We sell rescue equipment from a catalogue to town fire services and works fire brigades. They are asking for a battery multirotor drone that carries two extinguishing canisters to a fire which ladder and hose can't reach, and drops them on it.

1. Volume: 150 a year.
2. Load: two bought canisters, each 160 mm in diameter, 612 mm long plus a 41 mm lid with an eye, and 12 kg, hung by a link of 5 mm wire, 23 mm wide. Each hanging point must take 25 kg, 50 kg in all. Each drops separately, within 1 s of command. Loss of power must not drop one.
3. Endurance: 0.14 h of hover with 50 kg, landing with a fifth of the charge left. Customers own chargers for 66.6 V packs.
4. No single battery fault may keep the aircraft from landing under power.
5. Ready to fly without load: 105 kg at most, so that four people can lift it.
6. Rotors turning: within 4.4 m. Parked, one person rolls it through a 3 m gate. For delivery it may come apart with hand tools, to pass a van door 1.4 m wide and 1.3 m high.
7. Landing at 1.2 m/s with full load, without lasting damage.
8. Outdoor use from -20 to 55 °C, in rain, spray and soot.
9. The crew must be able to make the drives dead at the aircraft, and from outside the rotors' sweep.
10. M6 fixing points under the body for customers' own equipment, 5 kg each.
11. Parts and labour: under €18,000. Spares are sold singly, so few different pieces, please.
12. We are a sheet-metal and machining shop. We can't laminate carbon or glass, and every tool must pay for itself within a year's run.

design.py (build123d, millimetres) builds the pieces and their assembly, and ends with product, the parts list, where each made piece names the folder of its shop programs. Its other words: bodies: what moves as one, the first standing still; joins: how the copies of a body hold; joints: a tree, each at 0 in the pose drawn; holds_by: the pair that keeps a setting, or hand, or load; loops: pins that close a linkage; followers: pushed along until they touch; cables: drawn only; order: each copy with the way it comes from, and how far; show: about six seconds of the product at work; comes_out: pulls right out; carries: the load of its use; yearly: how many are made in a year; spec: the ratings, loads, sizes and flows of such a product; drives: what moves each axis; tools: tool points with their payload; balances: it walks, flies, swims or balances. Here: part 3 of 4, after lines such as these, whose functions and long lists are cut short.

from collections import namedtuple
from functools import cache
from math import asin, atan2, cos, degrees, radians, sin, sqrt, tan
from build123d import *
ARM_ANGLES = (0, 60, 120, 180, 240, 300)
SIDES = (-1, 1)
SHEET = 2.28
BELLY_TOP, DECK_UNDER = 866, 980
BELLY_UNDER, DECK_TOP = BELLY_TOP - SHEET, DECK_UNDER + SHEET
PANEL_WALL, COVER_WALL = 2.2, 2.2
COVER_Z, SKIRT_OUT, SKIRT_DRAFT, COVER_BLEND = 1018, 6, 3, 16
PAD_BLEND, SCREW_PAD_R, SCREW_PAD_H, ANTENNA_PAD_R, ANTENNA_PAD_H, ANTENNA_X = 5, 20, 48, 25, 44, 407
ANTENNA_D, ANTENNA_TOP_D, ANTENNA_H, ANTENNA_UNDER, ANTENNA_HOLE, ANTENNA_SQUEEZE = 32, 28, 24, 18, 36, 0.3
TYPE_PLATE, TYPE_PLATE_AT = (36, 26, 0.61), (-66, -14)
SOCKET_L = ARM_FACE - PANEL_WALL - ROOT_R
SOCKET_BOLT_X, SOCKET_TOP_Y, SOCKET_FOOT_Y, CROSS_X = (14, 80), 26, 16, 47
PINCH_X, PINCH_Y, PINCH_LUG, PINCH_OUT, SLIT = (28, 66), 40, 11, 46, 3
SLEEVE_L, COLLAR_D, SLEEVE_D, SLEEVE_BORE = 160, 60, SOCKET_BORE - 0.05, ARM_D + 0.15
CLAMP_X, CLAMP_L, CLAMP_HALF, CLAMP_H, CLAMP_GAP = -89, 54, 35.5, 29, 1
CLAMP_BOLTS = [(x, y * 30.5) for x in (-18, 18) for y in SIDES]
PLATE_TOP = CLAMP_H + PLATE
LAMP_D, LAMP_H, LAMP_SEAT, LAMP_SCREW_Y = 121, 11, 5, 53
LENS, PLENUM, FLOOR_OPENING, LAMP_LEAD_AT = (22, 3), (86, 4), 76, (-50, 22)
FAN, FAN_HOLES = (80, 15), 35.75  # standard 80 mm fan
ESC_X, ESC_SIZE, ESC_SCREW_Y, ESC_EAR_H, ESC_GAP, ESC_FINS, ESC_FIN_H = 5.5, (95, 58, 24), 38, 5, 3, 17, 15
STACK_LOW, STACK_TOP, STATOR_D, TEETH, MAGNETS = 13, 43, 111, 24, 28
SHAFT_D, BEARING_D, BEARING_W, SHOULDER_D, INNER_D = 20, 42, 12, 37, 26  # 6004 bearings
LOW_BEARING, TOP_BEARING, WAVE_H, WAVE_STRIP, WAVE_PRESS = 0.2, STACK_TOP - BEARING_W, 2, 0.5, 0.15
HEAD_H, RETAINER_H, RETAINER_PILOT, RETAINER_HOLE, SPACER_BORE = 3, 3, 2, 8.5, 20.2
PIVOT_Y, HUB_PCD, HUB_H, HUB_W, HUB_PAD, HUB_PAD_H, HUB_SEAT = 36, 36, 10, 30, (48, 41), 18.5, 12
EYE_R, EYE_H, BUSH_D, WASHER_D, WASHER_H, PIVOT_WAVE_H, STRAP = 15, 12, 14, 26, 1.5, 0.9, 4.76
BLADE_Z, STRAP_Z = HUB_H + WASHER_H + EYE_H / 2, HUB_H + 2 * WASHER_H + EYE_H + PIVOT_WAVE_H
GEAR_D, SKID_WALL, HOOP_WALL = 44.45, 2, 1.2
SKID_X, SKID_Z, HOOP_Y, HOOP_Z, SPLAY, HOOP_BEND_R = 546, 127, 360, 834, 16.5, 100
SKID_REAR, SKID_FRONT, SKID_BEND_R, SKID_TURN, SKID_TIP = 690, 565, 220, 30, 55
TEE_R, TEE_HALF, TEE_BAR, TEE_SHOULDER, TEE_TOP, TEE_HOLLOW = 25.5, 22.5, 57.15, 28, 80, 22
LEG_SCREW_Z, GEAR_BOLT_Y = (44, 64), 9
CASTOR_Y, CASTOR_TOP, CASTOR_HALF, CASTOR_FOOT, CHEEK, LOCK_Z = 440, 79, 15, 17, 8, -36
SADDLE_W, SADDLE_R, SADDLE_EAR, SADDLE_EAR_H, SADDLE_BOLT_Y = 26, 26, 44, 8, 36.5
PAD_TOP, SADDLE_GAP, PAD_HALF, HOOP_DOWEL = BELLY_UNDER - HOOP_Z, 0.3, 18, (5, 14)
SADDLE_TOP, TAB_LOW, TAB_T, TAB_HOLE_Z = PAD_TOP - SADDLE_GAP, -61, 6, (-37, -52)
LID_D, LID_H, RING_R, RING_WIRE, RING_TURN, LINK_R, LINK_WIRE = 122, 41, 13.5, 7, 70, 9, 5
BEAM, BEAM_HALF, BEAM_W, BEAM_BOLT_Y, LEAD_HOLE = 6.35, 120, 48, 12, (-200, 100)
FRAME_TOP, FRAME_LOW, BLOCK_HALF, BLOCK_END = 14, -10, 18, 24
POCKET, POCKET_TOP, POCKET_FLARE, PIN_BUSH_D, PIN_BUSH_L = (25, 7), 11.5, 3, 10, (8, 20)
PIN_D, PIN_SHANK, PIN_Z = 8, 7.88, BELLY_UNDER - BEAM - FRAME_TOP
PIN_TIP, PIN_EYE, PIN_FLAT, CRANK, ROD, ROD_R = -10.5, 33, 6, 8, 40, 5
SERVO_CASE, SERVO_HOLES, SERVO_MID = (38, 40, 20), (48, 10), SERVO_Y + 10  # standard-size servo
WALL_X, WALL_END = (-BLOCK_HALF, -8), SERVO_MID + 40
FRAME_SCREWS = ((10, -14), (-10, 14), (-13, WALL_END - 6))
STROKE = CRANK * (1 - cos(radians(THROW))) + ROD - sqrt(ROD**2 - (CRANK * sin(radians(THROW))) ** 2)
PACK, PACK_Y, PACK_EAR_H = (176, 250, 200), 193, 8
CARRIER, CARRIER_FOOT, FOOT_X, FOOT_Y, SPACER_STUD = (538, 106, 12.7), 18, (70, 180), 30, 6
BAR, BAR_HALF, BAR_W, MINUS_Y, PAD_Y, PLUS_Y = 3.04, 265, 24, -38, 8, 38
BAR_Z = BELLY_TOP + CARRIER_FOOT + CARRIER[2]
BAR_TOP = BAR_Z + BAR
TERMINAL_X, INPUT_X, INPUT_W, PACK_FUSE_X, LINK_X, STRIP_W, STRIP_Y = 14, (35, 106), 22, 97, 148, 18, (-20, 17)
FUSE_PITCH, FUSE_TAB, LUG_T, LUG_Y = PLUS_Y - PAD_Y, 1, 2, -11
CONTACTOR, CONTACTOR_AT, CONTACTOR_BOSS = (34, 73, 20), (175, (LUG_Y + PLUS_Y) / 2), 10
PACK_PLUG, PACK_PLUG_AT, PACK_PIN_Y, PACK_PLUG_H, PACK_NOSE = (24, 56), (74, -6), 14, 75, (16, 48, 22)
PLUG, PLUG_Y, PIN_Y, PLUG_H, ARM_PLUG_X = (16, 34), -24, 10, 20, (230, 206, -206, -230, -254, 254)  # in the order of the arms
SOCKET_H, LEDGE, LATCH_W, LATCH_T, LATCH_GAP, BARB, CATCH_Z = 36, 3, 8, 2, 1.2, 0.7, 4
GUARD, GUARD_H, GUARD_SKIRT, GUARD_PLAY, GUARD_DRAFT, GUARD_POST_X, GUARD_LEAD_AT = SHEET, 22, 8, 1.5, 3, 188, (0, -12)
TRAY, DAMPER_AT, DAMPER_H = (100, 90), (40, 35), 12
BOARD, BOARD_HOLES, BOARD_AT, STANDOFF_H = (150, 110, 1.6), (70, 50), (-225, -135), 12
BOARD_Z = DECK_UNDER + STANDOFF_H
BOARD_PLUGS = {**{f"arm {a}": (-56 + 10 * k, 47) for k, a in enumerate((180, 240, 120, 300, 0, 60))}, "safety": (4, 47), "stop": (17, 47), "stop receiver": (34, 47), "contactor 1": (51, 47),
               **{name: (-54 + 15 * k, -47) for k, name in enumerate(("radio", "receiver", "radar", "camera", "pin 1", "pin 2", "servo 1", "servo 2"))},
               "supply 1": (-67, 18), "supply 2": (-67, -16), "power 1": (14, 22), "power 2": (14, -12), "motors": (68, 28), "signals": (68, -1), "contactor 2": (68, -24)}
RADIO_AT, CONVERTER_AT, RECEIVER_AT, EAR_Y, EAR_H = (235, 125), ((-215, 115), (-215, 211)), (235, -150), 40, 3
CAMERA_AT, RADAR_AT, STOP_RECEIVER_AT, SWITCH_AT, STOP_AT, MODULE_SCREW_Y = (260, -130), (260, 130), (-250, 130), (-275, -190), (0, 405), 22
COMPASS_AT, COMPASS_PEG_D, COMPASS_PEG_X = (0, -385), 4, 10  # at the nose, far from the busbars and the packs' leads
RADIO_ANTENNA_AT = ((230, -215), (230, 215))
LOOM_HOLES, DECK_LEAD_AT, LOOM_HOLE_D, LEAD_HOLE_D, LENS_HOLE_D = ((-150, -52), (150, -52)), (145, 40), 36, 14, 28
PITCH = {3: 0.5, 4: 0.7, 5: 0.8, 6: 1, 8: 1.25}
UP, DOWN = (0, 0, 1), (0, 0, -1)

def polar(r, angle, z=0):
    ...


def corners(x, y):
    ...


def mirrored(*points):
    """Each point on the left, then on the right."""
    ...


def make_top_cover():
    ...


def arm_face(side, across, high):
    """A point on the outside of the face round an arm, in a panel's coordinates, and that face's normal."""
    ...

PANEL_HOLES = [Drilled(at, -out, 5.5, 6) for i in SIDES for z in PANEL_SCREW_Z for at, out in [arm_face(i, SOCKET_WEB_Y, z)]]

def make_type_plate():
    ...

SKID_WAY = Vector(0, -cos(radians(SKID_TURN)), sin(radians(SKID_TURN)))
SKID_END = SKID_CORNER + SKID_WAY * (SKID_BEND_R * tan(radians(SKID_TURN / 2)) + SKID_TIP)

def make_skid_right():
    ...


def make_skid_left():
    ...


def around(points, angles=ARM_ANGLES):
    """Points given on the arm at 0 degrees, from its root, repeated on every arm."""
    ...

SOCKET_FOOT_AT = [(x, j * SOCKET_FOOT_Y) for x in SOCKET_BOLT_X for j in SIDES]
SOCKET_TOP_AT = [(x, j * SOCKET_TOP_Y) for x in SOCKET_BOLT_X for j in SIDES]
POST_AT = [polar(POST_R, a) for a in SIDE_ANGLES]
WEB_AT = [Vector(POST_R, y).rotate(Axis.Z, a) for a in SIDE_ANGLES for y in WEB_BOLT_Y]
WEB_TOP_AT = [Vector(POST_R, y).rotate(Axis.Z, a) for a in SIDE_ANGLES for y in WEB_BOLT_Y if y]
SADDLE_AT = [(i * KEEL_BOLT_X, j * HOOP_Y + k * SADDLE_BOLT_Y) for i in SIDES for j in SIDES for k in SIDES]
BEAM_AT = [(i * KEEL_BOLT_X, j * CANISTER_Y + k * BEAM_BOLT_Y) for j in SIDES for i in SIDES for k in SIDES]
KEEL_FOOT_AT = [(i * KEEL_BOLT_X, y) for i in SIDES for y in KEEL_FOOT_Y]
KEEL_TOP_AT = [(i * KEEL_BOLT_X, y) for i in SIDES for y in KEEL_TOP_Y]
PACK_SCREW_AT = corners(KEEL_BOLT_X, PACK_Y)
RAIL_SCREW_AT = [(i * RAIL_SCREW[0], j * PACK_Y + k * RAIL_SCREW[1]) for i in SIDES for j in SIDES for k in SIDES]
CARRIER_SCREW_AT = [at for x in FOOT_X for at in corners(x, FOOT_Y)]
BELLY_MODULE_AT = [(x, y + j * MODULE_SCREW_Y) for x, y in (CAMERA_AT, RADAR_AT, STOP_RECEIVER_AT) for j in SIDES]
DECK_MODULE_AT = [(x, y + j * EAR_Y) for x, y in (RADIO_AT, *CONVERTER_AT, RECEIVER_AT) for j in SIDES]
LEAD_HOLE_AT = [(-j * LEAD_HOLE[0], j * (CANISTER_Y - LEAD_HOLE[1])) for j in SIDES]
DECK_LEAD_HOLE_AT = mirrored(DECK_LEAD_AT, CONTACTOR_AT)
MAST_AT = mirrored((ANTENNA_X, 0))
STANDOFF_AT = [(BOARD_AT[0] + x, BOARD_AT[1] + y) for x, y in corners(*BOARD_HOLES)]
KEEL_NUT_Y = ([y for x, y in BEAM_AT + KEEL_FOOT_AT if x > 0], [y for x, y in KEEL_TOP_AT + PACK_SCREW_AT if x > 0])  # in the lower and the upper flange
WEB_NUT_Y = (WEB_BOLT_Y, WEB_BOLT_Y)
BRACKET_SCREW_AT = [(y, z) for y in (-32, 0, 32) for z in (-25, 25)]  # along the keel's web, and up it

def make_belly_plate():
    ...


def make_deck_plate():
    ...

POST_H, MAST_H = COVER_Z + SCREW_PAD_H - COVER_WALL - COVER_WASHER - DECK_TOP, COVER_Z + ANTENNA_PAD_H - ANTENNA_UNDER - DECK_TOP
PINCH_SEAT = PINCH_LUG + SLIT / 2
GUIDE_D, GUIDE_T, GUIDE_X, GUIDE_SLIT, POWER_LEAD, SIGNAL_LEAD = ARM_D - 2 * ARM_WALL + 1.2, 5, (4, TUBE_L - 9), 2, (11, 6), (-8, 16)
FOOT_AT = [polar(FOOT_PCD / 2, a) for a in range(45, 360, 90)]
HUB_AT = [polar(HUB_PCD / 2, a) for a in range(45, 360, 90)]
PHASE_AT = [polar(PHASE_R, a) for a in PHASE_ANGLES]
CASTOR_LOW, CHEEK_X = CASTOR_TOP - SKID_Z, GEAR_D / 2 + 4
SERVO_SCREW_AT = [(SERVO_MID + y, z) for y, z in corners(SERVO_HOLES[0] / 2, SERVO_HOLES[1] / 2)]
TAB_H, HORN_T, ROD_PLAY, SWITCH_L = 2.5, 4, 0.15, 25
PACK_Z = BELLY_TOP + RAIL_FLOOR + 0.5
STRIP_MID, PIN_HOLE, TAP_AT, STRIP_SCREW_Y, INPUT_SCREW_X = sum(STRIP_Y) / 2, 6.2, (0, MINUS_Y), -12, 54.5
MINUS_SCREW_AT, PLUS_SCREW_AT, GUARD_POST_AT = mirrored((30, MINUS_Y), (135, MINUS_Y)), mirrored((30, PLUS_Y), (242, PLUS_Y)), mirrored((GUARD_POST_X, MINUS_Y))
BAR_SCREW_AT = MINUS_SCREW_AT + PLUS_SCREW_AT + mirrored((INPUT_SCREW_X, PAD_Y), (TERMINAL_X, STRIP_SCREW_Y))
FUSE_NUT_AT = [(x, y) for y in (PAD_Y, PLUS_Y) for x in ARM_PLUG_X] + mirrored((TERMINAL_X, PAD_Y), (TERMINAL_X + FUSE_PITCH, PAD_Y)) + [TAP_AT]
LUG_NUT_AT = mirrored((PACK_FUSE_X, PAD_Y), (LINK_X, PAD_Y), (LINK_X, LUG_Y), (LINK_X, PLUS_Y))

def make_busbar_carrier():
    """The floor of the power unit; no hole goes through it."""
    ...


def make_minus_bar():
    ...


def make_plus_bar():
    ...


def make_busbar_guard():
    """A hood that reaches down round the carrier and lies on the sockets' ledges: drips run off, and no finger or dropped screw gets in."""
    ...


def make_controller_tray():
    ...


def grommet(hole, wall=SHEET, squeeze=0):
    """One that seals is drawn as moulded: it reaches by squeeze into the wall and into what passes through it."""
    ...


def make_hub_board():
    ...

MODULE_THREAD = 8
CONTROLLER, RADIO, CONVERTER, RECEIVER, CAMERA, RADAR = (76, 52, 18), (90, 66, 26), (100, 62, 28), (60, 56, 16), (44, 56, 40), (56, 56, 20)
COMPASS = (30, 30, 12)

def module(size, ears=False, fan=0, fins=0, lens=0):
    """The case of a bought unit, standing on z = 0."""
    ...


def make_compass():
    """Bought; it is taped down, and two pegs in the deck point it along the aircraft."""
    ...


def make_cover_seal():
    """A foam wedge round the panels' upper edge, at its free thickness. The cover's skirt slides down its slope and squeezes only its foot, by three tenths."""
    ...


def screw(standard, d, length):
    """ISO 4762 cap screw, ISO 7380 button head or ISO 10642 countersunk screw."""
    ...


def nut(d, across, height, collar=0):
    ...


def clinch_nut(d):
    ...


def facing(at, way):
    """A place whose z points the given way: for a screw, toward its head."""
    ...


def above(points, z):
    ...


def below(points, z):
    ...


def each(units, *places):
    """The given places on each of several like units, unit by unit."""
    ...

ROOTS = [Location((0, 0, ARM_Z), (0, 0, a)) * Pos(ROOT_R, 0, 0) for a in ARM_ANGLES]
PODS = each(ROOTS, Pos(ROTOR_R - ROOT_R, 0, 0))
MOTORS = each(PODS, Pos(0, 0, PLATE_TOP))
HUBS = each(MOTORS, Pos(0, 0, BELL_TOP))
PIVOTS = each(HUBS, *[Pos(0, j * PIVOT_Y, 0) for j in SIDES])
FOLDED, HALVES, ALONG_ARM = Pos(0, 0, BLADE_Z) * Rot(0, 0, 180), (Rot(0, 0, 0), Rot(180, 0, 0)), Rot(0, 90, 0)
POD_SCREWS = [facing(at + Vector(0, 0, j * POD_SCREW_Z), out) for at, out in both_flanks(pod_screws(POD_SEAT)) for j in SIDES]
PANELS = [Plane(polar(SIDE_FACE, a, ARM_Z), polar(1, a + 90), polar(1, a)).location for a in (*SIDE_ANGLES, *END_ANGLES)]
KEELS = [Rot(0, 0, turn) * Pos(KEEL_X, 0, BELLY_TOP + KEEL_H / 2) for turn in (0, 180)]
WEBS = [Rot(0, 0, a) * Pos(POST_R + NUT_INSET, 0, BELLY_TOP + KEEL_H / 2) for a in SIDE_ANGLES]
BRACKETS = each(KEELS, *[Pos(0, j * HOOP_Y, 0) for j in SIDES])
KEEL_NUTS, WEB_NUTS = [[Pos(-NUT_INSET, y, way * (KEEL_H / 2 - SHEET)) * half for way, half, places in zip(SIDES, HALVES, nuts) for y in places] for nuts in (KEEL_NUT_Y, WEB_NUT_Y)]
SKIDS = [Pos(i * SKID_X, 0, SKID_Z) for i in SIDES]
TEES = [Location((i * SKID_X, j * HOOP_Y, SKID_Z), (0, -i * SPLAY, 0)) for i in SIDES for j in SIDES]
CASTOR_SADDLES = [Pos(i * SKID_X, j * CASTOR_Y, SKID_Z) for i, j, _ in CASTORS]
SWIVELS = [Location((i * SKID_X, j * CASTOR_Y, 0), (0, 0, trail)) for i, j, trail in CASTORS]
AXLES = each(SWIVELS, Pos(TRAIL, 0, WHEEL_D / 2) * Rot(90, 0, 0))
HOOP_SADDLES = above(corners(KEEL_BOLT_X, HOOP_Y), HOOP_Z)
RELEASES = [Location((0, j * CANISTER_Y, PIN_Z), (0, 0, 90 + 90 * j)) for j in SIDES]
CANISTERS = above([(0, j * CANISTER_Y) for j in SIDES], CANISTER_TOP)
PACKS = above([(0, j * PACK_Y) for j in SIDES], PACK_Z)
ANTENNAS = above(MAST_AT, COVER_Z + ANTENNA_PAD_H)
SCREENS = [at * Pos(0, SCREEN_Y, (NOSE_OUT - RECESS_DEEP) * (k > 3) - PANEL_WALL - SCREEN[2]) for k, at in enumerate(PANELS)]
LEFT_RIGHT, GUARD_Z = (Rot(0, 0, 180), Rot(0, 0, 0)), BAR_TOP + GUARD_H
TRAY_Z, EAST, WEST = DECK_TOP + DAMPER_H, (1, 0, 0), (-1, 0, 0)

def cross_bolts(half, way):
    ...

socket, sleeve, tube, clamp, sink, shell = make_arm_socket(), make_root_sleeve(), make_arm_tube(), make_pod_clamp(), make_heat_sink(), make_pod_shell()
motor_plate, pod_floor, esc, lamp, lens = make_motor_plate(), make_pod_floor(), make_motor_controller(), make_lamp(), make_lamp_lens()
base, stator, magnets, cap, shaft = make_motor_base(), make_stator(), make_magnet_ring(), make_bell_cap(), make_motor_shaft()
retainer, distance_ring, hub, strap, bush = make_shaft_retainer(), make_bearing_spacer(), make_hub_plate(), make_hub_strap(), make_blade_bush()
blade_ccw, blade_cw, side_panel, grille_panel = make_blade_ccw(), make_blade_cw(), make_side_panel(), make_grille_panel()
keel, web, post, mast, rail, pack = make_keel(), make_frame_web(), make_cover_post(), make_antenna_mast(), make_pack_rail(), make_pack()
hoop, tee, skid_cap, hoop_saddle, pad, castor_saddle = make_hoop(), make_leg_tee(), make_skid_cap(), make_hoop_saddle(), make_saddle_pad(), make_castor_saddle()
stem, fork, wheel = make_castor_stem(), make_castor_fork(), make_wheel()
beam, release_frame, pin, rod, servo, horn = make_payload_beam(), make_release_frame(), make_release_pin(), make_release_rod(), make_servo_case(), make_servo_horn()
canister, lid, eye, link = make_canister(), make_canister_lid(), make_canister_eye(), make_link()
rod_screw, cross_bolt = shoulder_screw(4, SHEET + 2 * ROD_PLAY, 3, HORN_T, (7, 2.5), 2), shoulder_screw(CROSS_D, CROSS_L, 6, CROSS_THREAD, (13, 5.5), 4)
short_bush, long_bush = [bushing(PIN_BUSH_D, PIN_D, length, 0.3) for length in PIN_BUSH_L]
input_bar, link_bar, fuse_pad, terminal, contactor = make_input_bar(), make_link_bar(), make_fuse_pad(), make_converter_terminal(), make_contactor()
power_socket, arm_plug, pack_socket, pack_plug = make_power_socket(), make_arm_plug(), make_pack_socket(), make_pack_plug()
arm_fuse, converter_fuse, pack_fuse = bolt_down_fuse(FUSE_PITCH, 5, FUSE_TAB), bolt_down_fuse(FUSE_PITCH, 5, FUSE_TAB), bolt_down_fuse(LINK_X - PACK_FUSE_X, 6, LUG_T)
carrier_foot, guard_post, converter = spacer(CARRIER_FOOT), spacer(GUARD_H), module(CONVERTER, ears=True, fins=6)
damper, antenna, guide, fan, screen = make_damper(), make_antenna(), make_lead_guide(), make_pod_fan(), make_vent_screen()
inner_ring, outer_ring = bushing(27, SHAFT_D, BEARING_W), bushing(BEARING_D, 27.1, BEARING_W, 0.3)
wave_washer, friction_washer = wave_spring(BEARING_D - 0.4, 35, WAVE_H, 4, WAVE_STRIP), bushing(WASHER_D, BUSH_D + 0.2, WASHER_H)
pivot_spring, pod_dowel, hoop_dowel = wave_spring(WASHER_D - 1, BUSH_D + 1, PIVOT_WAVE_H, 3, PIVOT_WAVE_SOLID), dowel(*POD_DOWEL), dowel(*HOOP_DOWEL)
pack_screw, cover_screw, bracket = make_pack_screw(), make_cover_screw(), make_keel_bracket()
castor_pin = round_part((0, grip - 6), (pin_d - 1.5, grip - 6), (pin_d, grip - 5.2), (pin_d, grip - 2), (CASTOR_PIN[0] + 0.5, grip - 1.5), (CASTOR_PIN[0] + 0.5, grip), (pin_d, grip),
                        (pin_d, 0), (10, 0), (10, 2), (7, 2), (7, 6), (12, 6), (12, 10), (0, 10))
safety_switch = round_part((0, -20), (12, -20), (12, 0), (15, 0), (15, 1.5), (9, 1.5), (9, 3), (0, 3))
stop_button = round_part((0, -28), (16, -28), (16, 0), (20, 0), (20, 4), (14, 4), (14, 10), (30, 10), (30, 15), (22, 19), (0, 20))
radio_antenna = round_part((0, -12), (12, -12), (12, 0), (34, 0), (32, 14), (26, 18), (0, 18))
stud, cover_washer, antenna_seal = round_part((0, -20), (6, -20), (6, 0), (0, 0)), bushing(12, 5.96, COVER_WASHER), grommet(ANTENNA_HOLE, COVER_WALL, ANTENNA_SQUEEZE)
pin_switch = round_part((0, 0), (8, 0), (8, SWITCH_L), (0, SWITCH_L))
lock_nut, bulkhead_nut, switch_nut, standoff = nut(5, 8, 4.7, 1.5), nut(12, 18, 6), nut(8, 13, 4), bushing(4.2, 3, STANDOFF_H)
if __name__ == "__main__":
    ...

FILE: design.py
    loom_grommet, lead_grommet = grommet(LOOM_HOLE_D), grommet(LEAD_HOLE_D)
    bearings = each(MOTORS, Pos(0, 0, LOW_BEARING), Pos(0, 0, TOP_BEARING))
    plate_at, plate_way = arm_face(1, -TYPE_PLATE_AT[0], TYPE_PLATE_AT[1])

    assembly = Compound(children=[
        Pos(0, 0, BELLY_UNDER) * make_belly_plate(),  # Belly plate-1
        Pos(0, 0, DECK_UNDER) * make_deck_plate(),  # Deck plate-1
        *[at * keel for at in KEELS],  # Keel
        *[at * bracket for at in BRACKETS],  # Keel bracket
        *[at * screw(7380, 6, 12) for at in each(BRACKETS, *[facing((0, y, z), EAST) for y, z in BRACKET_SCREW_AT])],  # Bracket screw, thread lock
        *[at * web for at in WEBS],  # Frame web
        *[at * clinch_nut(6) for at in each(KEELS, *KEEL_NUTS) + each(WEBS, *WEB_NUTS)],  # Clinch nut
        *[at * post for at in above(POST_AT, DECK_TOP)],  # Cover post
        *[at * mast for at in above(MAST_AT, DECK_TOP)],  # Antenna mast
        *[at * stud for at in above(POST_AT, DECK_TOP + 11) + above(MAST_AT, DECK_TOP + 9)],  # Post stud, thread lock
        *[at * socket for at in ROOTS],  # Arm socket
        *[at * screw(7380, 6, 12) for at in below(around(SOCKET_FOOT_AT) + KEEL_FOOT_AT + WEB_AT, BELLY_UNDER)],  # Belly screw, thread lock
        *[at * screw(7380, 6, 12) for at in above(around(SOCKET_TOP_AT) + KEEL_TOP_AT + SADDLE_AT + WEB_TOP_AT, DECK_TOP)],  # Deck screw, thread lock
        *[at * screw(4762, 6, 25) for at in each(ROOTS, *above([(x, PINCH_Y) for x in PINCH_X], PINCH_SEAT))],  # Pinch screw
        *[at * cross_bolt for at in above(around([(CROSS_X, 0)]), DECK_TOP)],  # Arm cross bolt

        *[at * ALONG_ARM * sleeve for at in ROOTS],  # Root sleeve
        *[at * ALONG_ARM * tube for at in ROOTS],  # Arm tube
        *[at * guide for at in each(ROOTS, *[Plane.YZ.offset(x).location for x in GUIDE_X])],  # Lead guide
        *[at * clamp for at in each(PODS, *[Pos(CLAMP_X, 0, 0) * half for half in HALVES])],  # Pod clamp
        *[at * Pos(0, 0, CLAMP_H) * motor_plate for at in PODS],  # Motor plate
        *[at * Pos(0, 0, -PLATE_TOP) * pod_floor for at in PODS],  # Pod floor
        *[at * Pos(CLAMP_X, 0, 0) * sink for at in MOTORS],  # Heat sink
        *[at * Pos(CLAMP_X, 0, -PLATE_TOP) * pod_dowel for at in PODS],  # Pod dowel
        *[at * screw(4762, 5, 100) for at in each(PODS, *below([(CLAMP_X + x, y) for x, y in CLAMP_BOLTS], -PLATE_TOP))],  # Pod bolt
        *[at * shell for at in each(PODS, *HALVES)],  # Pod shell
        *[at * screw(10642, 3, 8) for at in each(PODS, *POD_SCREWS)],  # Pod screw
        *[at * Pos(ESC_X, 0, CLAMP_H) * esc for at in PODS],  # Motor controller
        *[at * screw(4762, 4, 12) for at in each(PODS, *below([(ESC_X, j * ESC_SCREW_Y) for j in SIDES], CLAMP_H - ESC_EAR_H))],  # Controller screw, thread lock
        *[at * Pos(0, 0, -CLAMP_H) * fan for at in PODS],  # Pod fan
        *[at * screw(7380, 4, 20) for at in each(PODS, *above(corners(FAN_HOLES, FAN_HOLES), FAN[1] - CLAMP_H))],  # Fan screw
        *[at * Pos(0, 0, -PLATE_TOP) * lamp for at in PODS],  # Navigation lamp
        *[at * Pos(0, 0, -PLATE_TOP - LAMP_H) * lens for at in PODS],  # Lamp lens
        *[at * screw(4762, 4, 12) for at in each(PODS, *below([(0, j * LAMP_SCREW_Y) for j in SIDES], -PLATE_TOP - LAMP_SEAT))],  # Lamp screw

        *[at * base for at in MOTORS],  # Motor base
        *[at * screw(10642, 6, 20) for at in each(PODS, *below(FOOT_AT, CLAMP_H))],  # Motor screw, thread lock
        *[at * stator for at in MOTORS],  # Stator
        *[at * outer_ring for at in bearings],  # Bearing outer ring
        *[at * inner_ring for at in bearings],  # Bearing inner ring
        *[at * Pos(0, 0, TOP_BEARING - WAVE_H) * wave_washer for at in MOTORS],  # Wave washer
        *[at * Pos(0, 0, LOW_BEARING + BEARING_W) * distance_ring for at in MOTORS],  # Bearing spacer
        *[at * magnets for at in MOTORS],  # Magnet ring
        *[at * Pos(0, 0, STACK_TOP) * cap for at in MOTORS],  # Bell cap
        *[at * shaft for at in HUBS],  # Motor shaft
        *[at * Pos(0, 0, LOW_BEARING) * retainer for at in MOTORS],  # Shaft retainer
        *[at * screw(7380, 8, 16) for at in each(MOTORS, *below([(0, 0)], LOW_BEARING - RETAINER_H))],  # Retainer screw, thread lock

        *[at * hub for at in HUBS],  # Hub plate
        *[at * screw(4762, 5, 20) for at in each(HUBS, *above(HUB_AT, HUB_SEAT))],  # Hub screw, thread lock
        *[at * Pos(0, 0, HUB_H) * bush for at in PIVOTS],  # Blade bush
        *[at * friction_washer for at in each(PIVOTS, Pos(0, 0, HUB_H), Pos(0, 0, STRAP_Z - PIVOT_WAVE_H - WASHER_H))],  # Friction washer
        *[at * Pos(0, 0, STRAP_Z - PIVOT_WAVE_H) * pivot_spring for at in PIVOTS],  # Pivot wave washer
        *[at * FOLDED * blade_ccw for k, at in enumerate(PIVOTS) if k // 2 % 2 == 0],  # Blade CCW
        *[at * FOLDED * blade_cw for k, at in enumerate(PIVOTS) if k // 2 % 2 == 1],  # Blade CW
        *[at * Pos(0, 0, STRAP_Z) * strap for at in HUBS],  # Hub strap
        *[at * Pos(0, 0, STRAP_Z + STRAP) * screw(7380, 8, 30) for at in PIVOTS],  # Pivot screw, thread lock

        *[Pos(0, j * HOOP_Y, HOOP_Z) * hoop for j in SIDES],  # Hoop
        *[at * hoop_saddle for at in HOOP_SADDLES],  # Hoop saddle
        *[at * pad for at in HOOP_SADDLES],  # Saddle pad
        *[at * Pos(0, 0, PAD_TOP + 2 - HOOP_DOWEL[1]) * hoop_dowel for at in HOOP_SADDLES],  # Hoop dowel
        *[at * screw(4762, 6, 20) for at in below(SADDLE_AT, HOOP_Z + SADDLE_TOP - SADDLE_EAR_H)],  # Saddle bolt, thread lock
        *[at * tee for at in TEES],  # Leg tee
        *[at * screw(7380, 5, 16) for at in each(TEES, *[facing((0, -GEAR_D / 2, z), (0, -1, 0)) for z in LEG_SCREW_Z])],  # Leg screw, thread lock
        SKIDS[0] * make_skid_left(),  # Skid left-1
        SKIDS[1] * make_skid_right(),  # Skid right-1
        *[at * skid_cap for at in each(SKIDS, facing(SKID_END, SKID_WAY), facing((0, SKID_REAR, 0), (0, 1, 0)))],  # Skid cap
        *[at * castor_saddle for at in CASTOR_SADDLES],  # Castor saddle
        *[at * screw(7380, 5, 60) for at in each(TEES, *cross_bolts(TEE_R, WEST)) + each(CASTOR_SADDLES, *cross_bolts(CHEEK_X, WEST))],  # Skid bolt
        *[at * lock_nut for at in each(TEES, *cross_bolts(TEE_R, EAST)) + each(CASTOR_SADDLES, *cross_bolts(CHEEK_X, EAST))],  # Skid nut
        *[at * facing((0, -CASTOR_HALF, LOCK_Z), (0, -1, 0)) * castor_pin for at in CASTOR_SADDLES],  # Castor pin
        *[at * Pos(0, 0, -SKID_Z) * stem for at in CASTOR_SADDLES],  # Castor stem
        *[at * fork for at in SWIVELS],  # Castor fork
        *[at * wheel for at in AXLES],  # Castor wheel

        *[at * Pos(0, 0, FRAME_TOP) * beam for at in RELEASES],  # Payload beam
        *[at * screw(4762, 6, 16) for at in below(BEAM_AT, BELLY_UNDER - BEAM)],  # Beam bolt, thread lock
        *[at * release_frame for at in RELEASES],  # Release frame
        *[at * screw(10642, 5, 16) for at in each(RELEASES, *above(FRAME_SCREWS, FRAME_TOP + BEAM))],  # Release screw, thread lock
        *[at * facing((0, -POCKET[1] / 2, 0), (0, -1, 0)) * short_bush for at in RELEASES],  # Short pin bush
        *[at * facing((0, POCKET[1] / 2, 0), (0, 1, 0)) * long_bush for at in RELEASES],  # Long pin bush
        *[at * Rot(-90, 0, 0) * pin for at in RELEASES],  # Release pin
        *[at * Plane((ROD_PLAY, PIN_EYE, 0), (0, 1, 0), EAST).location * rod for at in RELEASES],  # Release rod
        *[at * rod_screw for at in each(RELEASES, *[facing((SHEET + 2 * ROD_PLAY, y, 0), EAST) for y in (PIN_EYE, PIN_EYE + ROD)])],  # Rod screw, thread lock
        *[at * servo for at in RELEASES],  # Release servo
        *[at * horn for at in RELEASES],  # Servo horn
        *[at * screw(4762, 3, 10) for at in each(RELEASES, *[facing((WALL_X[0] - TAB_H, y, z), WEST) for y, z in SERVO_SCREW_AT])],  # Servo screw, thread lock
        *[at * facing((0, PIN_TIP - 1, 0), (0, -1, 0)) * pin_switch for at in RELEASES],  # Pin switch
        *[at * facing((0, -BLOCK_END, 0), (0, -1, 0)) * switch_nut for at in RELEASES],  # Pin switch nut
        *[at * link for at in RELEASES],  # Canister link
        *[at * Rot(0, 0, -RING_TURN) * eye for at in CANISTERS],  # Canister eye
        *[at * lid for at in CANISTERS],  # Canister lid
        *[at * canister for at in CANISTERS],  # Canister

        *[Location((0, j * PACK_Y, BELLY_TOP), (0, 0, turn)) * rail for turn in (180, 0) for j in SIDES],  # Pack rail
        *[at * screw(7380, 4, 12) for at in below(RAIL_SCREW_AT + CARRIER_SCREW_AT, BELLY_UNDER)],  # Floor screw
        *[at * pack for at in PACKS],  # Battery pack
        *[at * pack_screw for at in above(PACK_SCREW_AT, DECK_TOP + PACK_EAR_H)],  # Pack screw
        *[at * carrier_foot for at in above(CARRIER_SCREW_AT, BELLY_TOP)],  # Carrier foot
        Pos(0, 0, BELLY_TOP + CARRIER_FOOT) * make_busbar_carrier(),  # Busbar carrier-1
        Pos(0, 0, BAR_Z) * make_minus_bar(),  # Minus busbar-1
        Pos(0, 0, BAR_Z) * make_plus_bar(),  # Plus busbar-1
        *[Pos(0, PAD_Y, BAR_Z) * turn * input_bar for turn in LEFT_RIGHT],  # Input busbar
        *[Pos(i * LINK_X, 0, BAR_Z) * link_bar for i in SIDES],  # Link busbar
        *[Pos(x, 0, BAR_Z) * fuse_pad for x in ARM_PLUG_X],  # Fuse pad
        *[Pos(i * TERMINAL_X, 0, BAR_Z) * terminal for i in SIDES],  # Converter terminal
        *[at * screw(7380, 4, 10) for at in above(BAR_SCREW_AT, BAR_TOP)],  # Busbar screw
        *[at * clinch_nut(5) for at in below(FUSE_NUT_AT, BAR_Z)],  # Fuse nut
        *[at * clinch_nut(6) for at in below(LUG_NUT_AT, BAR_Z)],  # Lug nut
        *[Pos(i * PACK_FUSE_X, PAD_Y, BAR_TOP) * turn * pack_fuse for i, turn in zip(SIDES, LEFT_RIGHT)],  # Pack fuse
        *[Pos(i * TERMINAL_X, PAD_Y, BAR_TOP) * turn * converter_fuse for i, turn in zip(SIDES, LEFT_RIGHT)],  # Converter fuse
        *[Location((x, PAD_Y, BAR_TOP), (0, 0, 90)) * arm_fuse for x in ARM_PLUG_X],  # Arm fuse
        *[at * turn * contactor for at, turn in zip(above(mirrored(CONTACTOR_AT), BAR_TOP), LEFT_RIGHT)],  # Contactor
        *[at * screw(4762, 5, 8) for at in above(FUSE_NUT_AT[:-1], BAR_TOP + FUSE_TAB) + above([TAP_AT], BAR_TOP)],  # Fuse screw
        *[at * screw(4762, 6, 10) for at in above(LUG_NUT_AT, BAR_TOP + LUG_T)],  # Lug screw
        *[Pos(x, PLUG_Y, BAR_TOP) * power_socket for x in ARM_PLUG_X],  # Power socket
        *[Pos(x, PLUG_Y, BAR_TOP + SOCKET_H) * arm_plug for x in ARM_PLUG_X],  # Arm plug
        *[at * pack_socket for at in above(mirrored(PACK_PLUG_AT), BAR_TOP)],  # Pack socket
        *[at * pack_plug for at in above(mirrored(PACK_PLUG_AT), BAR_TOP + SOCKET_H)],  # Pack plug
        *[at * guard_post for at in below(GUARD_POST_AT, GUARD_Z)],  # Guard post
        Pos(0, 0, GUARD_Z) * make_busbar_guard(),  # Busbar guard-1
        *[at * screw(7380, 4, 8) for at in above(GUARD_POST_AT, GUARD_Z + GUARD)],  # Guard screw

        *[at * damper for at in above(corners(*DAMPER_AT), DECK_TOP)],  # Damper
        Pos(0, 0, TRAY_Z) * make_controller_tray(),  # Controller tray-1
        Pos(0, 0, TRAY_Z + SHEET) * module(CONTROLLER),  # Flight controller-1
        Pos(*COMPASS_AT, DECK_TOP) * make_compass(),  # Compass-1
        *[at * standoff for at in above(STANDOFF_AT, DECK_UNDER)],  # Standoff
        Pos(*BOARD_AT, BOARD_Z) * make_hub_board(),  # Hub board-1
        *[at * screw(7380, 3, 8) for at in above(STANDOFF_AT, BOARD_Z + BOARD[2])],  # Board screw
        Pos(*RADIO_AT, DECK_TOP) * module(RADIO, ears=True, fan=40),  # Radio-1
        *[at * converter for at in above(CONVERTER_AT, DECK_TOP)],  # Converter
        Pos(*RECEIVER_AT, DECK_TOP) * module(RECEIVER, ears=True),  # RTK receiver-1

        Pos(*CAMERA_AT, BELLY_TOP) * module(CAMERA, lens=LENS_HOLE_D - 1),  # Camera-1
        Pos(*RADAR_AT, BELLY_TOP) * module(RADAR, lens=LENS_HOLE_D - 1),  # Height radar-1
        Pos(*STOP_RECEIVER_AT, BELLY_TOP) * module(RADAR, lens=LENS_HOLE_D - 1),  # Stop receiver-1
        *[at * clinch_nut(4) for at in below(DECK_MODULE_AT, DECK_UNDER)],  # Module nut
        *[at * screw(7380, 4, 8) for at in above(DECK_MODULE_AT, DECK_TOP + EAR_H) + below(BELLY_MODULE_AT, BELLY_UNDER)],  # Module screw
        below([SWITCH_AT], BELLY_UNDER)[0] * safety_switch,  # Safety switch-1
        *[at * radio_antenna for at in below(RADIO_ANTENNA_AT, BELLY_UNDER)],  # Radio antenna
        *[at * bulkhead_nut for at in above([*RADIO_ANTENNA_AT, SWITCH_AT], BELLY_TOP)],  # Bulkhead nut
        below([STOP_AT], BELLY_UNDER)[0] * stop_button,  # Stop button-1
        Pos(*STOP_AT, BELLY_TOP) * nut(16, 24, 8),  # Stop button nut-1
        *[at * loom_grommet for at in above(LOOM_HOLES, DECK_UNDER)],  # Loom grommet
        *[at * lead_grommet for at in above(LEAD_HOLE_AT, BELLY_UNDER) + above(DECK_LEAD_HOLE_AT, DECK_UNDER) + above([GUARD_LEAD_AT], GUARD_Z)],  # Lead grommet

        *[at * side_panel for at in PANELS[:4]],  # Side panel
        *[at * grille_panel for at in PANELS[4:]],  # Grille panel
        *[at * screen for at in SCREENS],  # Vent screen
        *[at * screw(7380, 4, 12) for at in each(PANELS, *[facing(h.at, -h.along) for h in PANEL_HOLES])],  # Panel screw
        PANELS[2] * Plane(plate_at, Vector(0, 1, 0).cross(plate_way), plate_way).location * make_type_plate(),  # Type plate-1
        Pos(0, 0, COVER_Z + 1) * make_cover_seal(),  # Cover seal-1
        Pos(0, 0, COVER_Z) * make_top_cover(),  # Top cover-1
        *[at * cover_washer for at in above(POST_AT, DECK_TOP + POST_H)],  # Cover washer
        *[at * cover_screw for at in above(POST_AT, COVER_Z + SCREW_PAD_H)],  # Cover screw
        *[at * antenna for at in ANTENNAS],  # Antenna
        *[at * Pos(0, 0, -COVER_WALL) * antenna_seal for at in ANTENNAS],  # Antenna seal
    ])


# ---- The product's papers

RED, BRIGHT = "#d8101c paint", "stainless steel"
AL6061, AL7075, AL6063, STAINLESS = "aluminium 6061-T6", "aluminium 7075-T6", "aluminium 6063-T6", "stainless steel 303"
ANODISED = "black anodised"
ARMS, PAIR, FOUR = range(6), range(2), range(4)
CANISTER_PIECES = ("Canister", "Canister lid", "Canister eye", "Canister link")


def made(material, finish, *pieces):
    return {name: {"folder": name.lower().replace(" ", "_"), "material": material, "finish": finish} for name in pieces}


def bought(what, finish, grams, material, **more):
    return {"bought": what, "finish": finish, "grams": grams, "material": material, **more}


def female(d, start, way, depth, pitch=None):
    return {"male": False, "d": d, "pitch": pitch or PITCH[d], "from": start, "to": Vector(start) + Vector(way) * depth}


def male(d, start, way, depth, pitch=None):
    return {**female(d, start, way, depth, pitch), "male": True}


def spacer_threads(height):
    return [female(4, (0, 0, 0), UP, 12), male(4, (0, 0, height), UP, SPACER_STUD)]


def names(piece, count=1, unit=0, first=0):
    """The copies of a piece that belong to one unit, which has so many of them."""
    return [f"{piece}-{first + unit * count + k + 1}" for k in range(count)]


def one(piece, unit=0):
    return f"{piece}-{unit + 1}"


def blade(arm, side):
    return one(("Blade CCW", "Blade CW")[arm % 2], arm // 2 * 2 + side)


def spot(place, x=0, y=0, z=0):
    return (place * Pos(x, y, z)).position


def aim(place, x=0, y=0, z=0):
    return spot(place, x, y, z) - place.position


def put(copies, way=None, travel=40, **more):
    step = {"put": [copies] if isinstance(copies, str) else copies, **more}
    return step | ({"from": way, "travel": travel} if way is not None else {})


def group(name, steps, way, travel):
    return [{"group": name, "steps": steps}, put("@" + name, way, travel)]


def arm_steps(k):
    """Motor, pod and propeller are built on the tube. The controller's leads go through it plug first, before guides and dowel; then the whole arm goes into its socket."""
    mine, pod = lambda piece, count=1: names(piece, count, k), PODS[k]
    (low_outer, top_outer), (low_inner, top_inner), washers = mine("Bearing outer ring", 2), mine("Bearing inner ring", 2), mine("Friction washer", 4)
    bell = [put(mine("Bell cap")), put(mine("Motor shaft"), UP, 60), put(mine("Magnet ring"), DOWN, 60)]
    drive = [put(mine("Motor base")), put([low_outer, low_inner], DOWN), put(mine("Bearing spacer"), UP), put(mine("Wave washer"), UP), put([top_outer, top_inner], UP),
             put(mine("Stator"), UP, 50), *group(f"bell {k + 1}", bell, UP, 70), put(mine("Shaft retainer"), DOWN), put(mine("Retainer screw, thread lock"), DOWN),
             put(mine("Motor plate"), DOWN), put(mine("Motor screw, thread lock", 4), DOWN), put(mine("Motor controller"), DOWN), put(mine("Controller screw, thread lock", 2), DOWN)]
    floor = [put(mine("Pod floor")), put(mine("Pod dowel"), UP), put(mine("Pod fan"), UP), put(mine("Fan screw", 4), UP), put(mine("Navigation lamp") + mine("Lamp lens"), DOWN), put(mine("Lamp screw", 2), DOWN)]
    root_guide, pod_guide = mine("Lead guide", 2)
    steps = [put(mine("Arm tube")), put(mine("Root sleeve"), aim(pod, -1), SLEEVE_L + 10), *[put(c, way) for c, way in zip(mine("Pod clamp", 2), (UP, DOWN))],
             *group(f"drive {k + 1}", drive, UP, 60), put(root_guide, aim(pod, -1), 20), put(pod_guide, path=[aim(pod, 14), [0, 0, -60]]),
             put(mine("Heat sink"), UP), *group(f"pod floor {k + 1}", floor, DOWN, 80), put(mine("Pod bolt", 4), DOWN, 110),
             *[put(c, aim(pod, y=j), 80) for c, j in zip(mine("Pod shell", 2), (1, -1))],
             *[put(mine("Pod screw", len(POD_SCREWS))[n:n + 2], aim(pod * POD_SCREWS[n], z=1), 15) for n in range(0, len(POD_SCREWS), 2)],
             put(mine("Hub plate"), UP), put(mine("Hub screw, thread lock", 4), UP), put(mine("Blade bush", 2), UP), put(washers[::2], UP), *[put(blade(k, (j + k) % 2), UP, 60) for j in PAIR],
             put(washers[1::2], UP), put(mine("Pivot wave washer", 2), UP), put(mine("Hub strap"), UP), put(mine("Pivot screw, thread lock", 2), UP)]
    return [*group(f"arm {k + 1}", steps, aim(pod, 1), SOCKET_L + 20), put(mine("Arm cross bolt"), UP, 100), put(mine("Arm plug"), UP, 70)]


def release_steps(k):
    mine, place = lambda piece, count=1: names(piece, count, k), RELEASES[k]
    steps = [put(mine("Release frame")), *[put(mine(piece), aim(place, y=1), 60) for piece in ("Short pin bush", "Long pin bush", "Release pin")],
             put(mine("Pin switch"), aim(place, y=-1)), put(mine("Pin switch nut"), aim(place, y=-1)),
             put(mine("Release servo") + mine("Servo horn"), DOWN), put(mine("Servo screw, thread lock", 4), aim(place, -1)),
             put(mine("Payload beam"), UP), put(mine("Release screw, thread lock", 3), UP)]
    return [*group(f"release {k + 1}", steps, DOWN, 40), put(mine("Beam bolt, thread lock", 4), DOWN)]


def channel_nuts():
    """For each keel and web, the clinch nuts of its lower and its upper flange."""
    table, used = {}, 0
    for piece, count, (low, high) in (("Keel", 2, KEEL_NUT_Y), ("Frame web", 4, WEB_NUT_Y)):
        for copy in names(piece, count):
            table[copy] = names("Clinch nut", len(low), first=used), names("Clinch nut", len(high), first=used + len(low))
            used += len(low) + len(high)
    return table


CHANNEL_NUTS, PANEL_COPIES = channel_nuts(), names("Side panel", 4) + names("Grille panel", 2)
FUSE_NUT_BARS = [*names("Fuse pad", 6), *["Plus busbar-1"] * 6, *names("Converter terminal", 2), *names("Input busbar", 2), "Minus busbar-1"]
LUG_NUT_BARS = [*names("Input busbar", 2), *names("Link busbar", 2) * 2, *["Plus busbar-1"] * 2]
BAR_NUTS = [*zip(names("Fuse nut", len(FUSE_NUT_AT)), FUSE_NUT_BARS), *zip(names("Lug nut", len(LUG_NUT_AT)), LUG_NUT_BARS)]


def power_unit_steps():
    """The unit is built and tested on the bench, and slides in through the keels' windows; it comes out the same way when a fuse has blown."""
    def with_nuts(bar, way):
        return group(bar.lower(), [put(bar), put([c for c, seat in BAR_NUTS if seat == bar], DOWN, 10)], way, 30)

    soldered = [put("Minus busbar-1"), put(one("Fuse nut", len(FUSE_NUT_AT) - 1), DOWN, 10), put(names("Power socket", 6) + names("Pack socket", 2), UP),
                *[step for bar in names("Fuse pad", 6) + names("Input busbar", 2) for step in with_nuts(bar, DOWN)]]
    steps = [put("Busbar carrier-1"), put(names("Carrier foot", 8), DOWN), *group("sockets", soldered, UP, 30),
             *[step for bar in ["Plus busbar-1", *names("Link busbar", 2), *names("Converter terminal", 2)] for step in with_nuts(bar, UP)],
             put(names("Busbar screw", len(BAR_SCREW_AT)) + names("Guard post", 2), UP), put(names("Pack fuse", 2) + names("Converter fuse", 2) + names("Arm fuse", 6) + names("Contactor", 2), UP),
             put(names("Fuse screw", len(FUSE_NUT_AT)) + names("Lug screw", len(LUG_NUT_AT)), UP),
             *group("guard", [put("Busbar guard-1"), put("Lead grommet-7", UP)], UP, 60), put(names("Guard screw", 2), UP)]
    return [{"group": "power unit", "steps": steps}, put("@power unit", path=[[0, 0, CARRIER_FOOT - 1], [720, 0, 0]])]


def order():
    """Leads are threaded and plugged in as the pieces at their ends go in."""
    brackets = {one("Keel", k): [put(names("Keel bracket", 2, k), aim(KEELS[k], -1)), put(names("Bracket screw, thread lock", 2 * len(BRACKET_SCREW_AT), k), aim(KEELS[k], 1))] for k in PAIR}
    channels = [group(copy.lower(), [put(copy), put(low, UP, 10), put(high, DOWN, 10), *brackets.get(copy, [])], UP, 130) for copy, (low, high) in CHANNEL_NUTS.items()]
    steps = [put("Belly plate-1"), *channels[0], *channels[1]]
    steps += [put(names("Belly screw, thread lock", 4, first=24), DOWN), put(names("Pack rail", 2), path=[[0, 0, 3], [10, 0, 0], [0, 0, 130]]),
              put(names("Pack rail", 2, 1), path=[[0, 0, 3], [-10, 0, 0], [0, 0, 130]]), *power_unit_steps(), put(names("Floor screw", 16), DOWN),
              put(names("Arm socket", 6) + ["Camera-1", "Height radar-1", "Stop receiver-1"], UP, 130), *[step for web in channels[2:] for step in web],
              put(names("Belly screw, thread lock", 24) + names("Belly screw, thread lock", len(WEB_AT), first=28), DOWN),
              put(names("Module screw", 6, first=8) + ["Safety switch-1", "Stop button-1"] + names("Radio antenna", 2) + names("Lead grommet", 2), DOWN),
              put(["Stop button nut-1", *names("Bulkhead nut", 3), *names("Pinch screw", 12)], UP)]
    deck = [put("Deck plate-1"), put(names("Standoff", 4) + names("Module nut", 8), DOWN),
            put(["Radio-1", *names("Converter", 2), "RTK receiver-1", "Hub board-1", *names("Damper", 4), *names("Loom grommet", 2), *names("Lead grommet", 4, first=2)], UP),
            put(names("Module screw", 8) + names("Board screw", 4), UP), put("Controller tray-1", UP), put(["Flight controller-1", "Compass-1"], UP)]
    steps += [*group("deck", deck, UP, 40), put(names("Deck screw, thread lock", 40 + len(WEB_TOP_AT)) + names("Post stud, thread lock", 6), UP),
              put(names("Cover post", 4) + names("Antenna mast", 2), UP), put(names("Antenna", 2), UP)]
    steps += [step for k in FOUR for step in group(f"pad {k + 1}", [put(one("Saddle pad", k)), put(one("Hoop dowel", k), UP, 20)], DOWN, 20)]
    steps += [put(names("Hoop", 2), DOWN), put(names("Hoop saddle", 4), DOWN, 60), put(names("Saddle bolt, thread lock", 8), DOWN)]
    steps += [put(names("Leg tee", 2, k), aim(TEES[2 * k], z=-1), 70) for k in PAIR]
    steps += [put(names("Leg screw, thread lock", 8), (0, -1, 0)), put(["Skid left-1", "Skid right-1"], (0, -1, 0), SKID_REAR + HOOP_Y + 40),
              put(names("Skid cap", 4)[::2], SKID_WAY), put(names("Skid cap", 4)[1::2], (0, 1, 0)), put(names("Castor saddle", 4), DOWN)]
    for first, count, way in ((0, 4, aim(TEES[0], 1)), (4, 4, aim(TEES[2], 1)), (8, 8, Vector(EAST))):
        steps += [put(names("Skid bolt", count, first=first), -way, 70), put(names("Skid nut", count, first=first), way, 15)]
    steps += [put([one(piece, k) for piece in ("Castor stem", "Castor fork", "Castor wheel")], DOWN) for k in FOUR] + [put(names("Castor pin", 4), (0, -1, 0), 45)]
    steps += [step for k in PAIR for step in release_steps(k)] + [step for k in ARMS for step in arm_steps(k)]
    for k, place in enumerate(PANELS):
        steps += group(f"panel {k + 1}", [put(PANEL_COPIES[k]), put(one("Vent screen", k), aim(place, z=-1))], aim(place, z=1), 80)
        steps += [put(names("Panel screw", 2, 2 * k + j), aim(place, *-PANEL_HOLES[2 * j].along), 20) for j in PAIR]
    cover = [put("Top cover-1"), put(names("Antenna seal", 2) + names("Cover screw", 4), UP), put(names("Cover washer", 4), DOWN)]
    steps += [put("Type plate-1", polar(1, 240), 10), put("Cover seal-1", in_place="wound"), put(names("Battery pack", 2), UP, 220), put(names("Pack screw", 4), UP),
              put(names("Pack plug", 2), UP, 100), *group("cover", cover, UP, 160)]
    for k, place in enumerate(RELEASES):  # in use the rod stays on, and the horn's lever draws the pin back for a canister to be hung
        steps += [put([one(piece, k) for piece in CANISTER_PIECES], DOWN, 30, aside={one("Release pin", k): aim(place, y=STROKE)}),
                  put(one("Release rod", k), aim(place, 1)), put(names("Rod screw, thread lock", 2, k), aim(place, 1))]
    return steps


def cable(d, finish, *points):
    """A lead on the frame along straight runs, with bends of a little over three diameters."""
    points, through = [Vector(p) for p in points], []
    ways = [(b - a).normalized() for a, b in zip(points, points[1:])]
    for corner, before, after in zip(points[1:], ways, ways[1:]):
        back = max(3.3 * d * tan(radians(before.get_angle(after) / 2)), d)
        through += [(corner - before * back, before), (corner + after * back, after)]
    return {"d": d, "finish": finish, "through": [["frame", [round(v, 1) for v in at], [round(v, 3) for v in way]] for at, way in [(points[0], ways[0]), *through, (points[-1], ways[-1])]]}


# Leads from the hub board that go down the left loom grommet: place in it, height over the deck, height under it
LOOM = {"arm 0": (0, 64, 960), "arm 60": (1, 56, 956), "arm 120": (4, 48, 958), "arm 180": (5, 54, 964), "arm 240": (7, 52, 958), "arm 300": (9, 68, 956), "stop": (2, 72, 930),
        "stop receiver": (3, 60, 930), "safety": (6, 38, 940), "servo 1": (8, 58, 930), "pin 1": (11, 62, 935), "servo 2": (12, 61, 935), "pin 2": (10, 32, 935)}
# Those that cross the deck, between the front pack and the controller: height over the board's plugs, lane, height in the lane
CROSSING = {"motors": (28, -47, 24), "power 1": (40, -53, 24), "signals": (40, -58, 24), "power 2": (28, -63, 24),
            "contactor 2": (35, -47, 33), "radar": (44, -53, 33), "camera": (47, -62, 33), "radio": (54, -47, 40), "receiver": (54, -62, 40)}
RED_LEAD, BLACK_LEAD = "red rubber", "black rubber"


def from_board(plug, high):
    """A lead's first two points: out of its plug on the hub board, and up."""
    x, y, _ = Vector(BOARD_AT) + Vector(BOARD_PLUGS[plug])
    return [Vector(x, y, BOARD_Z + BOARD[2]), Vector(x, y, DECK_TOP + high)]


def down_the_loom(plug, *way):
    """From the hub board under the deck, and on along the way: points (x, y) at the lead's own height; a y of None keeps its lane."""
    slot, high, z = LOOM[plug]
    at = Vector(LOOM_HOLES[0]) + polar(*((12.5, 36 * slot) if slot < 10 else (4.5, 120 * slot)))
    return [*from_board(plug, high), (at.X, at.Y, DECK_TOP + high), (at.X, at.Y, z), *[(x, at.Y if y is None else y, z) for x, y in way]]


def across_the_deck(plug, x, *way):
    """From the hub board along the lead's lane as far as x, and on along the way at that height."""
    high, lane, low = CROSSING[plug]
    return [*from_board(plug, high), (-128, lane - 25, DECK_TOP + high), (-100, lane, DECK_TOP + low), *[(*at, DECK_TOP + low) for at in ((x, lane), *way)]]


def arm_leads(k):
    """Supply and command from the body to the motor controller; from there the three phases, the lamp and the fan."""
    angle, root, pod, x, inlet, leads = ARM_ANGLES[k], ROOTS[k], PODS[k], ARM_PLUG_X[k], ESC_X - ESC_SIZE[0] / 2, []
    side, end, z = (1 if x > 0 else -1), (-1 if angle > 180 else 1), BAR_TOP + SOCKET_H + PLUG_H - 5.5
    for j, colour in zip(SIDES, (BLACK_LEAD, RED_LEAD)):
        across, lane, turn = (j * POWER_LEAD[0], POWER_LEAD[1]), x - 4 * j * end, 25 + 4.2 * j * side
        way = [(lane, end * 70 - 2 * j * side, z), spot(root, -44, *across)] if angle % 180 else [(lane, turn, z), (side * 272, turn, z), spot(root, -16, *across)]
        leads.append(cable(8, colour, (lane, PLUG_Y + end * PLUG[1] / 2, z), *way, spot(pod, inlet, *across)))
    way = {0: [(290, None)], 60: [(136, None), (162, 60)], 120: [(-162, 60)], 180: [(-290, None)], 240: [], 300: [(138, None)]}[angle]
    leads.append(cable(4, BLACK_LEAD, *down_the_loom(f"arm {angle}", *way), spot(root, -44 if angle % 180 else -25, *SIGNAL_LEAD), spot(pod, inlet, *SIGNAL_LEAD)))
    leads += [cable(8, BLACK_LEAD, spot(pod, at.X, at.Y, CLAMP_H - ESC_GAP), spot(pod, at.X, at.Y, PLATE_TOP + STACK_LOW - 3.5)) for at in PHASE_AT]
    x, y = LAMP_LEAD_AT
    return leads + [cable(2, BLACK_LEAD, *[spot(pod, *at) for at in way]) for way in ([(inlet, y, 14), (x, y, 14), (x, y, -PLATE_TOP)],
                                                                                  [(inlet, -y, 14), (x, -y, 14), (x, -y, -21), (-FAN[0] / 2, -y, -21)])]


def supply_leads(k):
    """A pack to its plug; its converter's inlet and outlet; its contactor's control."""
    i, (cx, cy), (lx, ly), leads = SIDES[k], CONVERTER_AT[k], DECK_LEAD_AT, []
    for j, colour in zip(SIDES, (BLACK_LEAD, RED_LEAD)):
        x, y, far = i * PACK_PLUG_AT[0], PACK_PLUG_AT[1] + j * PACK_PIN_Y, i != j
        to, high = y + i * (142 if far else 94), PACK_Z + PACK[2] + (63 if far else 47)
        leads.append(cable(14, colour, (x, to, PACK_Z + PACK[2]), (x, to, high), (x, y, high), (x, y, BAR_TOP + SOCKET_H + PACK_PLUG_H)))
        u, v, low, z = 2.1 * i, -2.1 * j, BAR_TOP + 3, DECK_TOP + 17.5 - 2.1 * i
        start = (i * (TERMINAL_X - 3), PAD_Y - 3, low) if j > 0 else (u, MINUS_Y + 3.7, low)
        leads.append(cable(4, colour, start, (u, GUARD_LEAD_AT[1] - v, low), (u, GUARD_LEAD_AT[1] - v, 946 + v), (u, ly + u, 946 + v), (v - lx, ly + u, 946 + v),
                           (v - lx, ly + u, z), (v - lx, cy + 4 * v, z), (cx + CONVERTER[0] / 2, cy + 4 * v, z)))
        plug, over = [at + Vector(1.6 * j, 0) for at in from_board(f"supply {k + 1}", 28 + 5 * k)]
        lane = plug.X + 6 - 12 * k
        leads.append(cable(3, colour, (cx - CONVERTER[0] / 2, cy - 2 * j, DECK_TOP + 14), (lane, cy - 2 * j, DECK_TOP + 14), (lane, -60, over.Z), over, plug))
    x, y = i * CONTACTOR_AT[0], CONTACTOR_AT[1]
    way = across_the_deck("contactor 2", 120, (x, y)) if k else [*from_board("contactor 1", 24), (x, y, DECK_TOP + 24)]
    return leads + [cable(3, BLACK_LEAD, *way, (x, y, GUARD_Z + 8))]


def release_leads(k):
    (x, y), leads = LEAD_HOLE_AT[k], []
    for j, plug, outside in ((-1, f"servo {k + 1}", [(-100, SERVO_MID + 6, 0), (WALL_X[1] - SERVO_CASE[0], SERVO_MID + 6, 0)]),
                             (1, f"pin {k + 1}", [(-150, -55, 0), (0, -55, 0), (0, PIN_TIP - 1 - SWITCH_L, 0)])):
        hole, over = (x, y + 2 * j * SIDES[k]), [(136 - 2 * j, None), (161 - 2 * j, 0), (161 - 2 * j, y + 2 * j)] * k
        leads.append(cable(3, BLACK_LEAD, *down_the_loom(plug, *over, hole), (*hole, PIN_Z), *[spot(RELEASES[k], *at) for at in outside]))
    return leads


def cables():
    """66.6 V: two packs, 350 A together in hover with the full payload and 930 A at the motors' peak. Each goes by 50 mm2 leads, a 500 A plug, a 500 A fuse and
    a 500 A contactor to the busbars, so that one pack alone can land the aircraft. Each arm takes 58 A (155 A peak) through its own 150 A fuse, a 200 A plug and
    two 16 mm2 leads; its controller feeds the stator on three more, and gives 12 V to lamp and fan.
    12 V: each pack, ahead of its contactor, feeds its own converter (30 A fuse, 8 A out). The hub board joins the two through diodes, and has a fuse for every
    outlet: radio, RTK receiver, radar, camera, stop receiver, each pin switch, and the 7.4 V, 3 A rail of the servos, which work one at a time and need 1.9 A.
    5 V: two regulators, one on each converter and apart from the outlets, feed the flight controller's two inlets and bring it the contactors' signals of
    each pack's current and voltage, by which it warns of a low pack and lands.
    Stop: each contactor's control runs through its own contact of the stop button and its own relay of the stop receiver, and through no software. The button
    keeps the drives dead while the crew works; the receiver's own transmitter makes them live, or cuts them, from outside the rotors' sweep.
    Signals: each motor controller has its own PWM pair; radio, RTK receiver and radar have a serial line each; the safety switch and the pin switches are inputs.
    The compass has its 5 V and its CAN pair in one lead from the flight controller.
    The camera's video goes to the radio by Ethernet, and the radio's two antennas hang under the belly."""
    leads = [lead for k in ARMS for lead in arm_leads(k)] + [lead for k in PAIR for lead in supply_leads(k) + release_leads(k)]
    for plug, d, x in (("motors", 5, -30), ("power 1", 3, -20), ("signals", 5, -10), ("power 2", 3, 0)):
        leads.append(cable(d, BLACK_LEAD, *across_the_deck(plug, x, (x, -CONTROLLER[1] / 2))))
    (x, y), high, low = COMPASS_AT, TRAY_Z + SHEET + CONTROLLER[2] / 2, DECK_TOP + COMPASS[2] / 2
    leads.append(cable(4, BLACK_LEAD, (20, -CONTROLLER[1] / 2, high), (20, -56, high), (105, -56, high), (135, -90, high), (135, -200, low), (135, -300, low),
                       (90, y, low), (x + COMPASS[0] / 2, y, low)))
    for plug, d, way, z in (("safety", 3, [SWITCH_AT], BELLY_UNDER + 20), ("stop", 4, [(-105, -25), (-105, 345), STOP_AT], BELLY_UNDER + 28),
                            ("stop receiver", 4, [(-162, 70), STOP_RECEIVER_AT], BELLY_TOP + RADAR[2])):
        leads.append(cable(d, BLACK_LEAD, *down_the_loom(plug, *way), (*way[-1], z)))
    radio_x, (receiver_x, receiver_y), (lx, ly), low = RADIO_AT[0] - RADIO[0] / 2, RECEIVER_AT, DECK_LEAD_AT, 929
    leads.append(cable(4, BLACK_LEAD, *across_the_deck("radio", 112), (112, 145, DECK_TOP + 16), (radio_x, 145, DECK_TOP + 16)))
    leads.append(cable(4, BLACK_LEAD, *across_the_deck("receiver", 125), (125, receiver_y, DECK_TOP + 9), (receiver_x - RECEIVER[0] / 2, receiver_y, DECK_TOP + 9)))
    for plug, at, size, j in (("camera", CAMERA_AT, CAMERA, -1), ("radar", RADAR_AT, RADAR, 1)):
        hole = LOOM_HOLES[1][0], LOOM_HOLES[1][1] + 10 * j
        leads.append(cable(4, BLACK_LEAD, *across_the_deck(plug, 115, hole), (*hole, low), (*at, low), (*at, BELLY_TOP + size[2])))
    camera, up = (CAMERA_AT[0] - 12, CAMERA_AT[1] - 8), DECK_TOP + 16
    leads.append(cable(4, BLACK_LEAD, (radio_x, 105, up), (lx + 2.7, 105, up), (lx + 2.7, ly, up), (lx + 2.7, ly, 940), (165, -75, 940), (*camera, 940), (*camera, BELLY_TOP + CAMERA[2])))
    for j, at in zip(SIDES, RADIO_ANTENNA_AT):
        x, y, port, up = lx - 1.5, ly + 2.2 * j, 124 - 6 * j, DECK_TOP + 18 - 3 * j
        leads.append(cable(3, BLACK_LEAD, (radio_x, port, up), (x, port, up), (x, y, up), (x, y, low), *[(132, -100, low)] * (j < 0), (*at, low), (*at, BELLY_UNDER + 12)))
    for i, antenna_at in zip(SIDES, ANTENNAS):
        start, x, high = spot(antenna_at, -i * ANTENNA_D / 2, 0, 6 - ANTENNA_UNDER), receiver_x + 10 * i, DECK_TOP + 48
        way = [(-300, 55, high), (285, 55, high), (285, -80, high)] * (i < 0) + [(300, -80, high)] * (i > 0)
        leads.append(cable(3, BLACK_LEAD, start, (i * 360, 0, start.Z), *way, (x, receiver_y, high), (x, receiver_y, DECK_TOP + RECEIVER[2])))
    return leads


MODULE_THREADS = [female(4, (0, j * MODULE_SCREW_Y, 0), UP, MODULE_THREAD) for j in SIDES]
MOTOR = "frameless brushless outrunner motor 111 x 30, 24 slots, 28 poles, 55 rpm/V, 66.6 V, 9 kW peak, sensorless"
CASTOR, SERVO = "swivel castor 65 mm with brake and 12 mm stem, cross-drilled 5.6 mm, 80 kg", "metal-geared servo 7.4 V, 6 N m, 180 degrees, with potentiometer"
CANISTER, LAMP = "dry-powder fire-extinguishing canister 160 x 612 with eye and link", "LED navigation lamp 12 V 3 W"
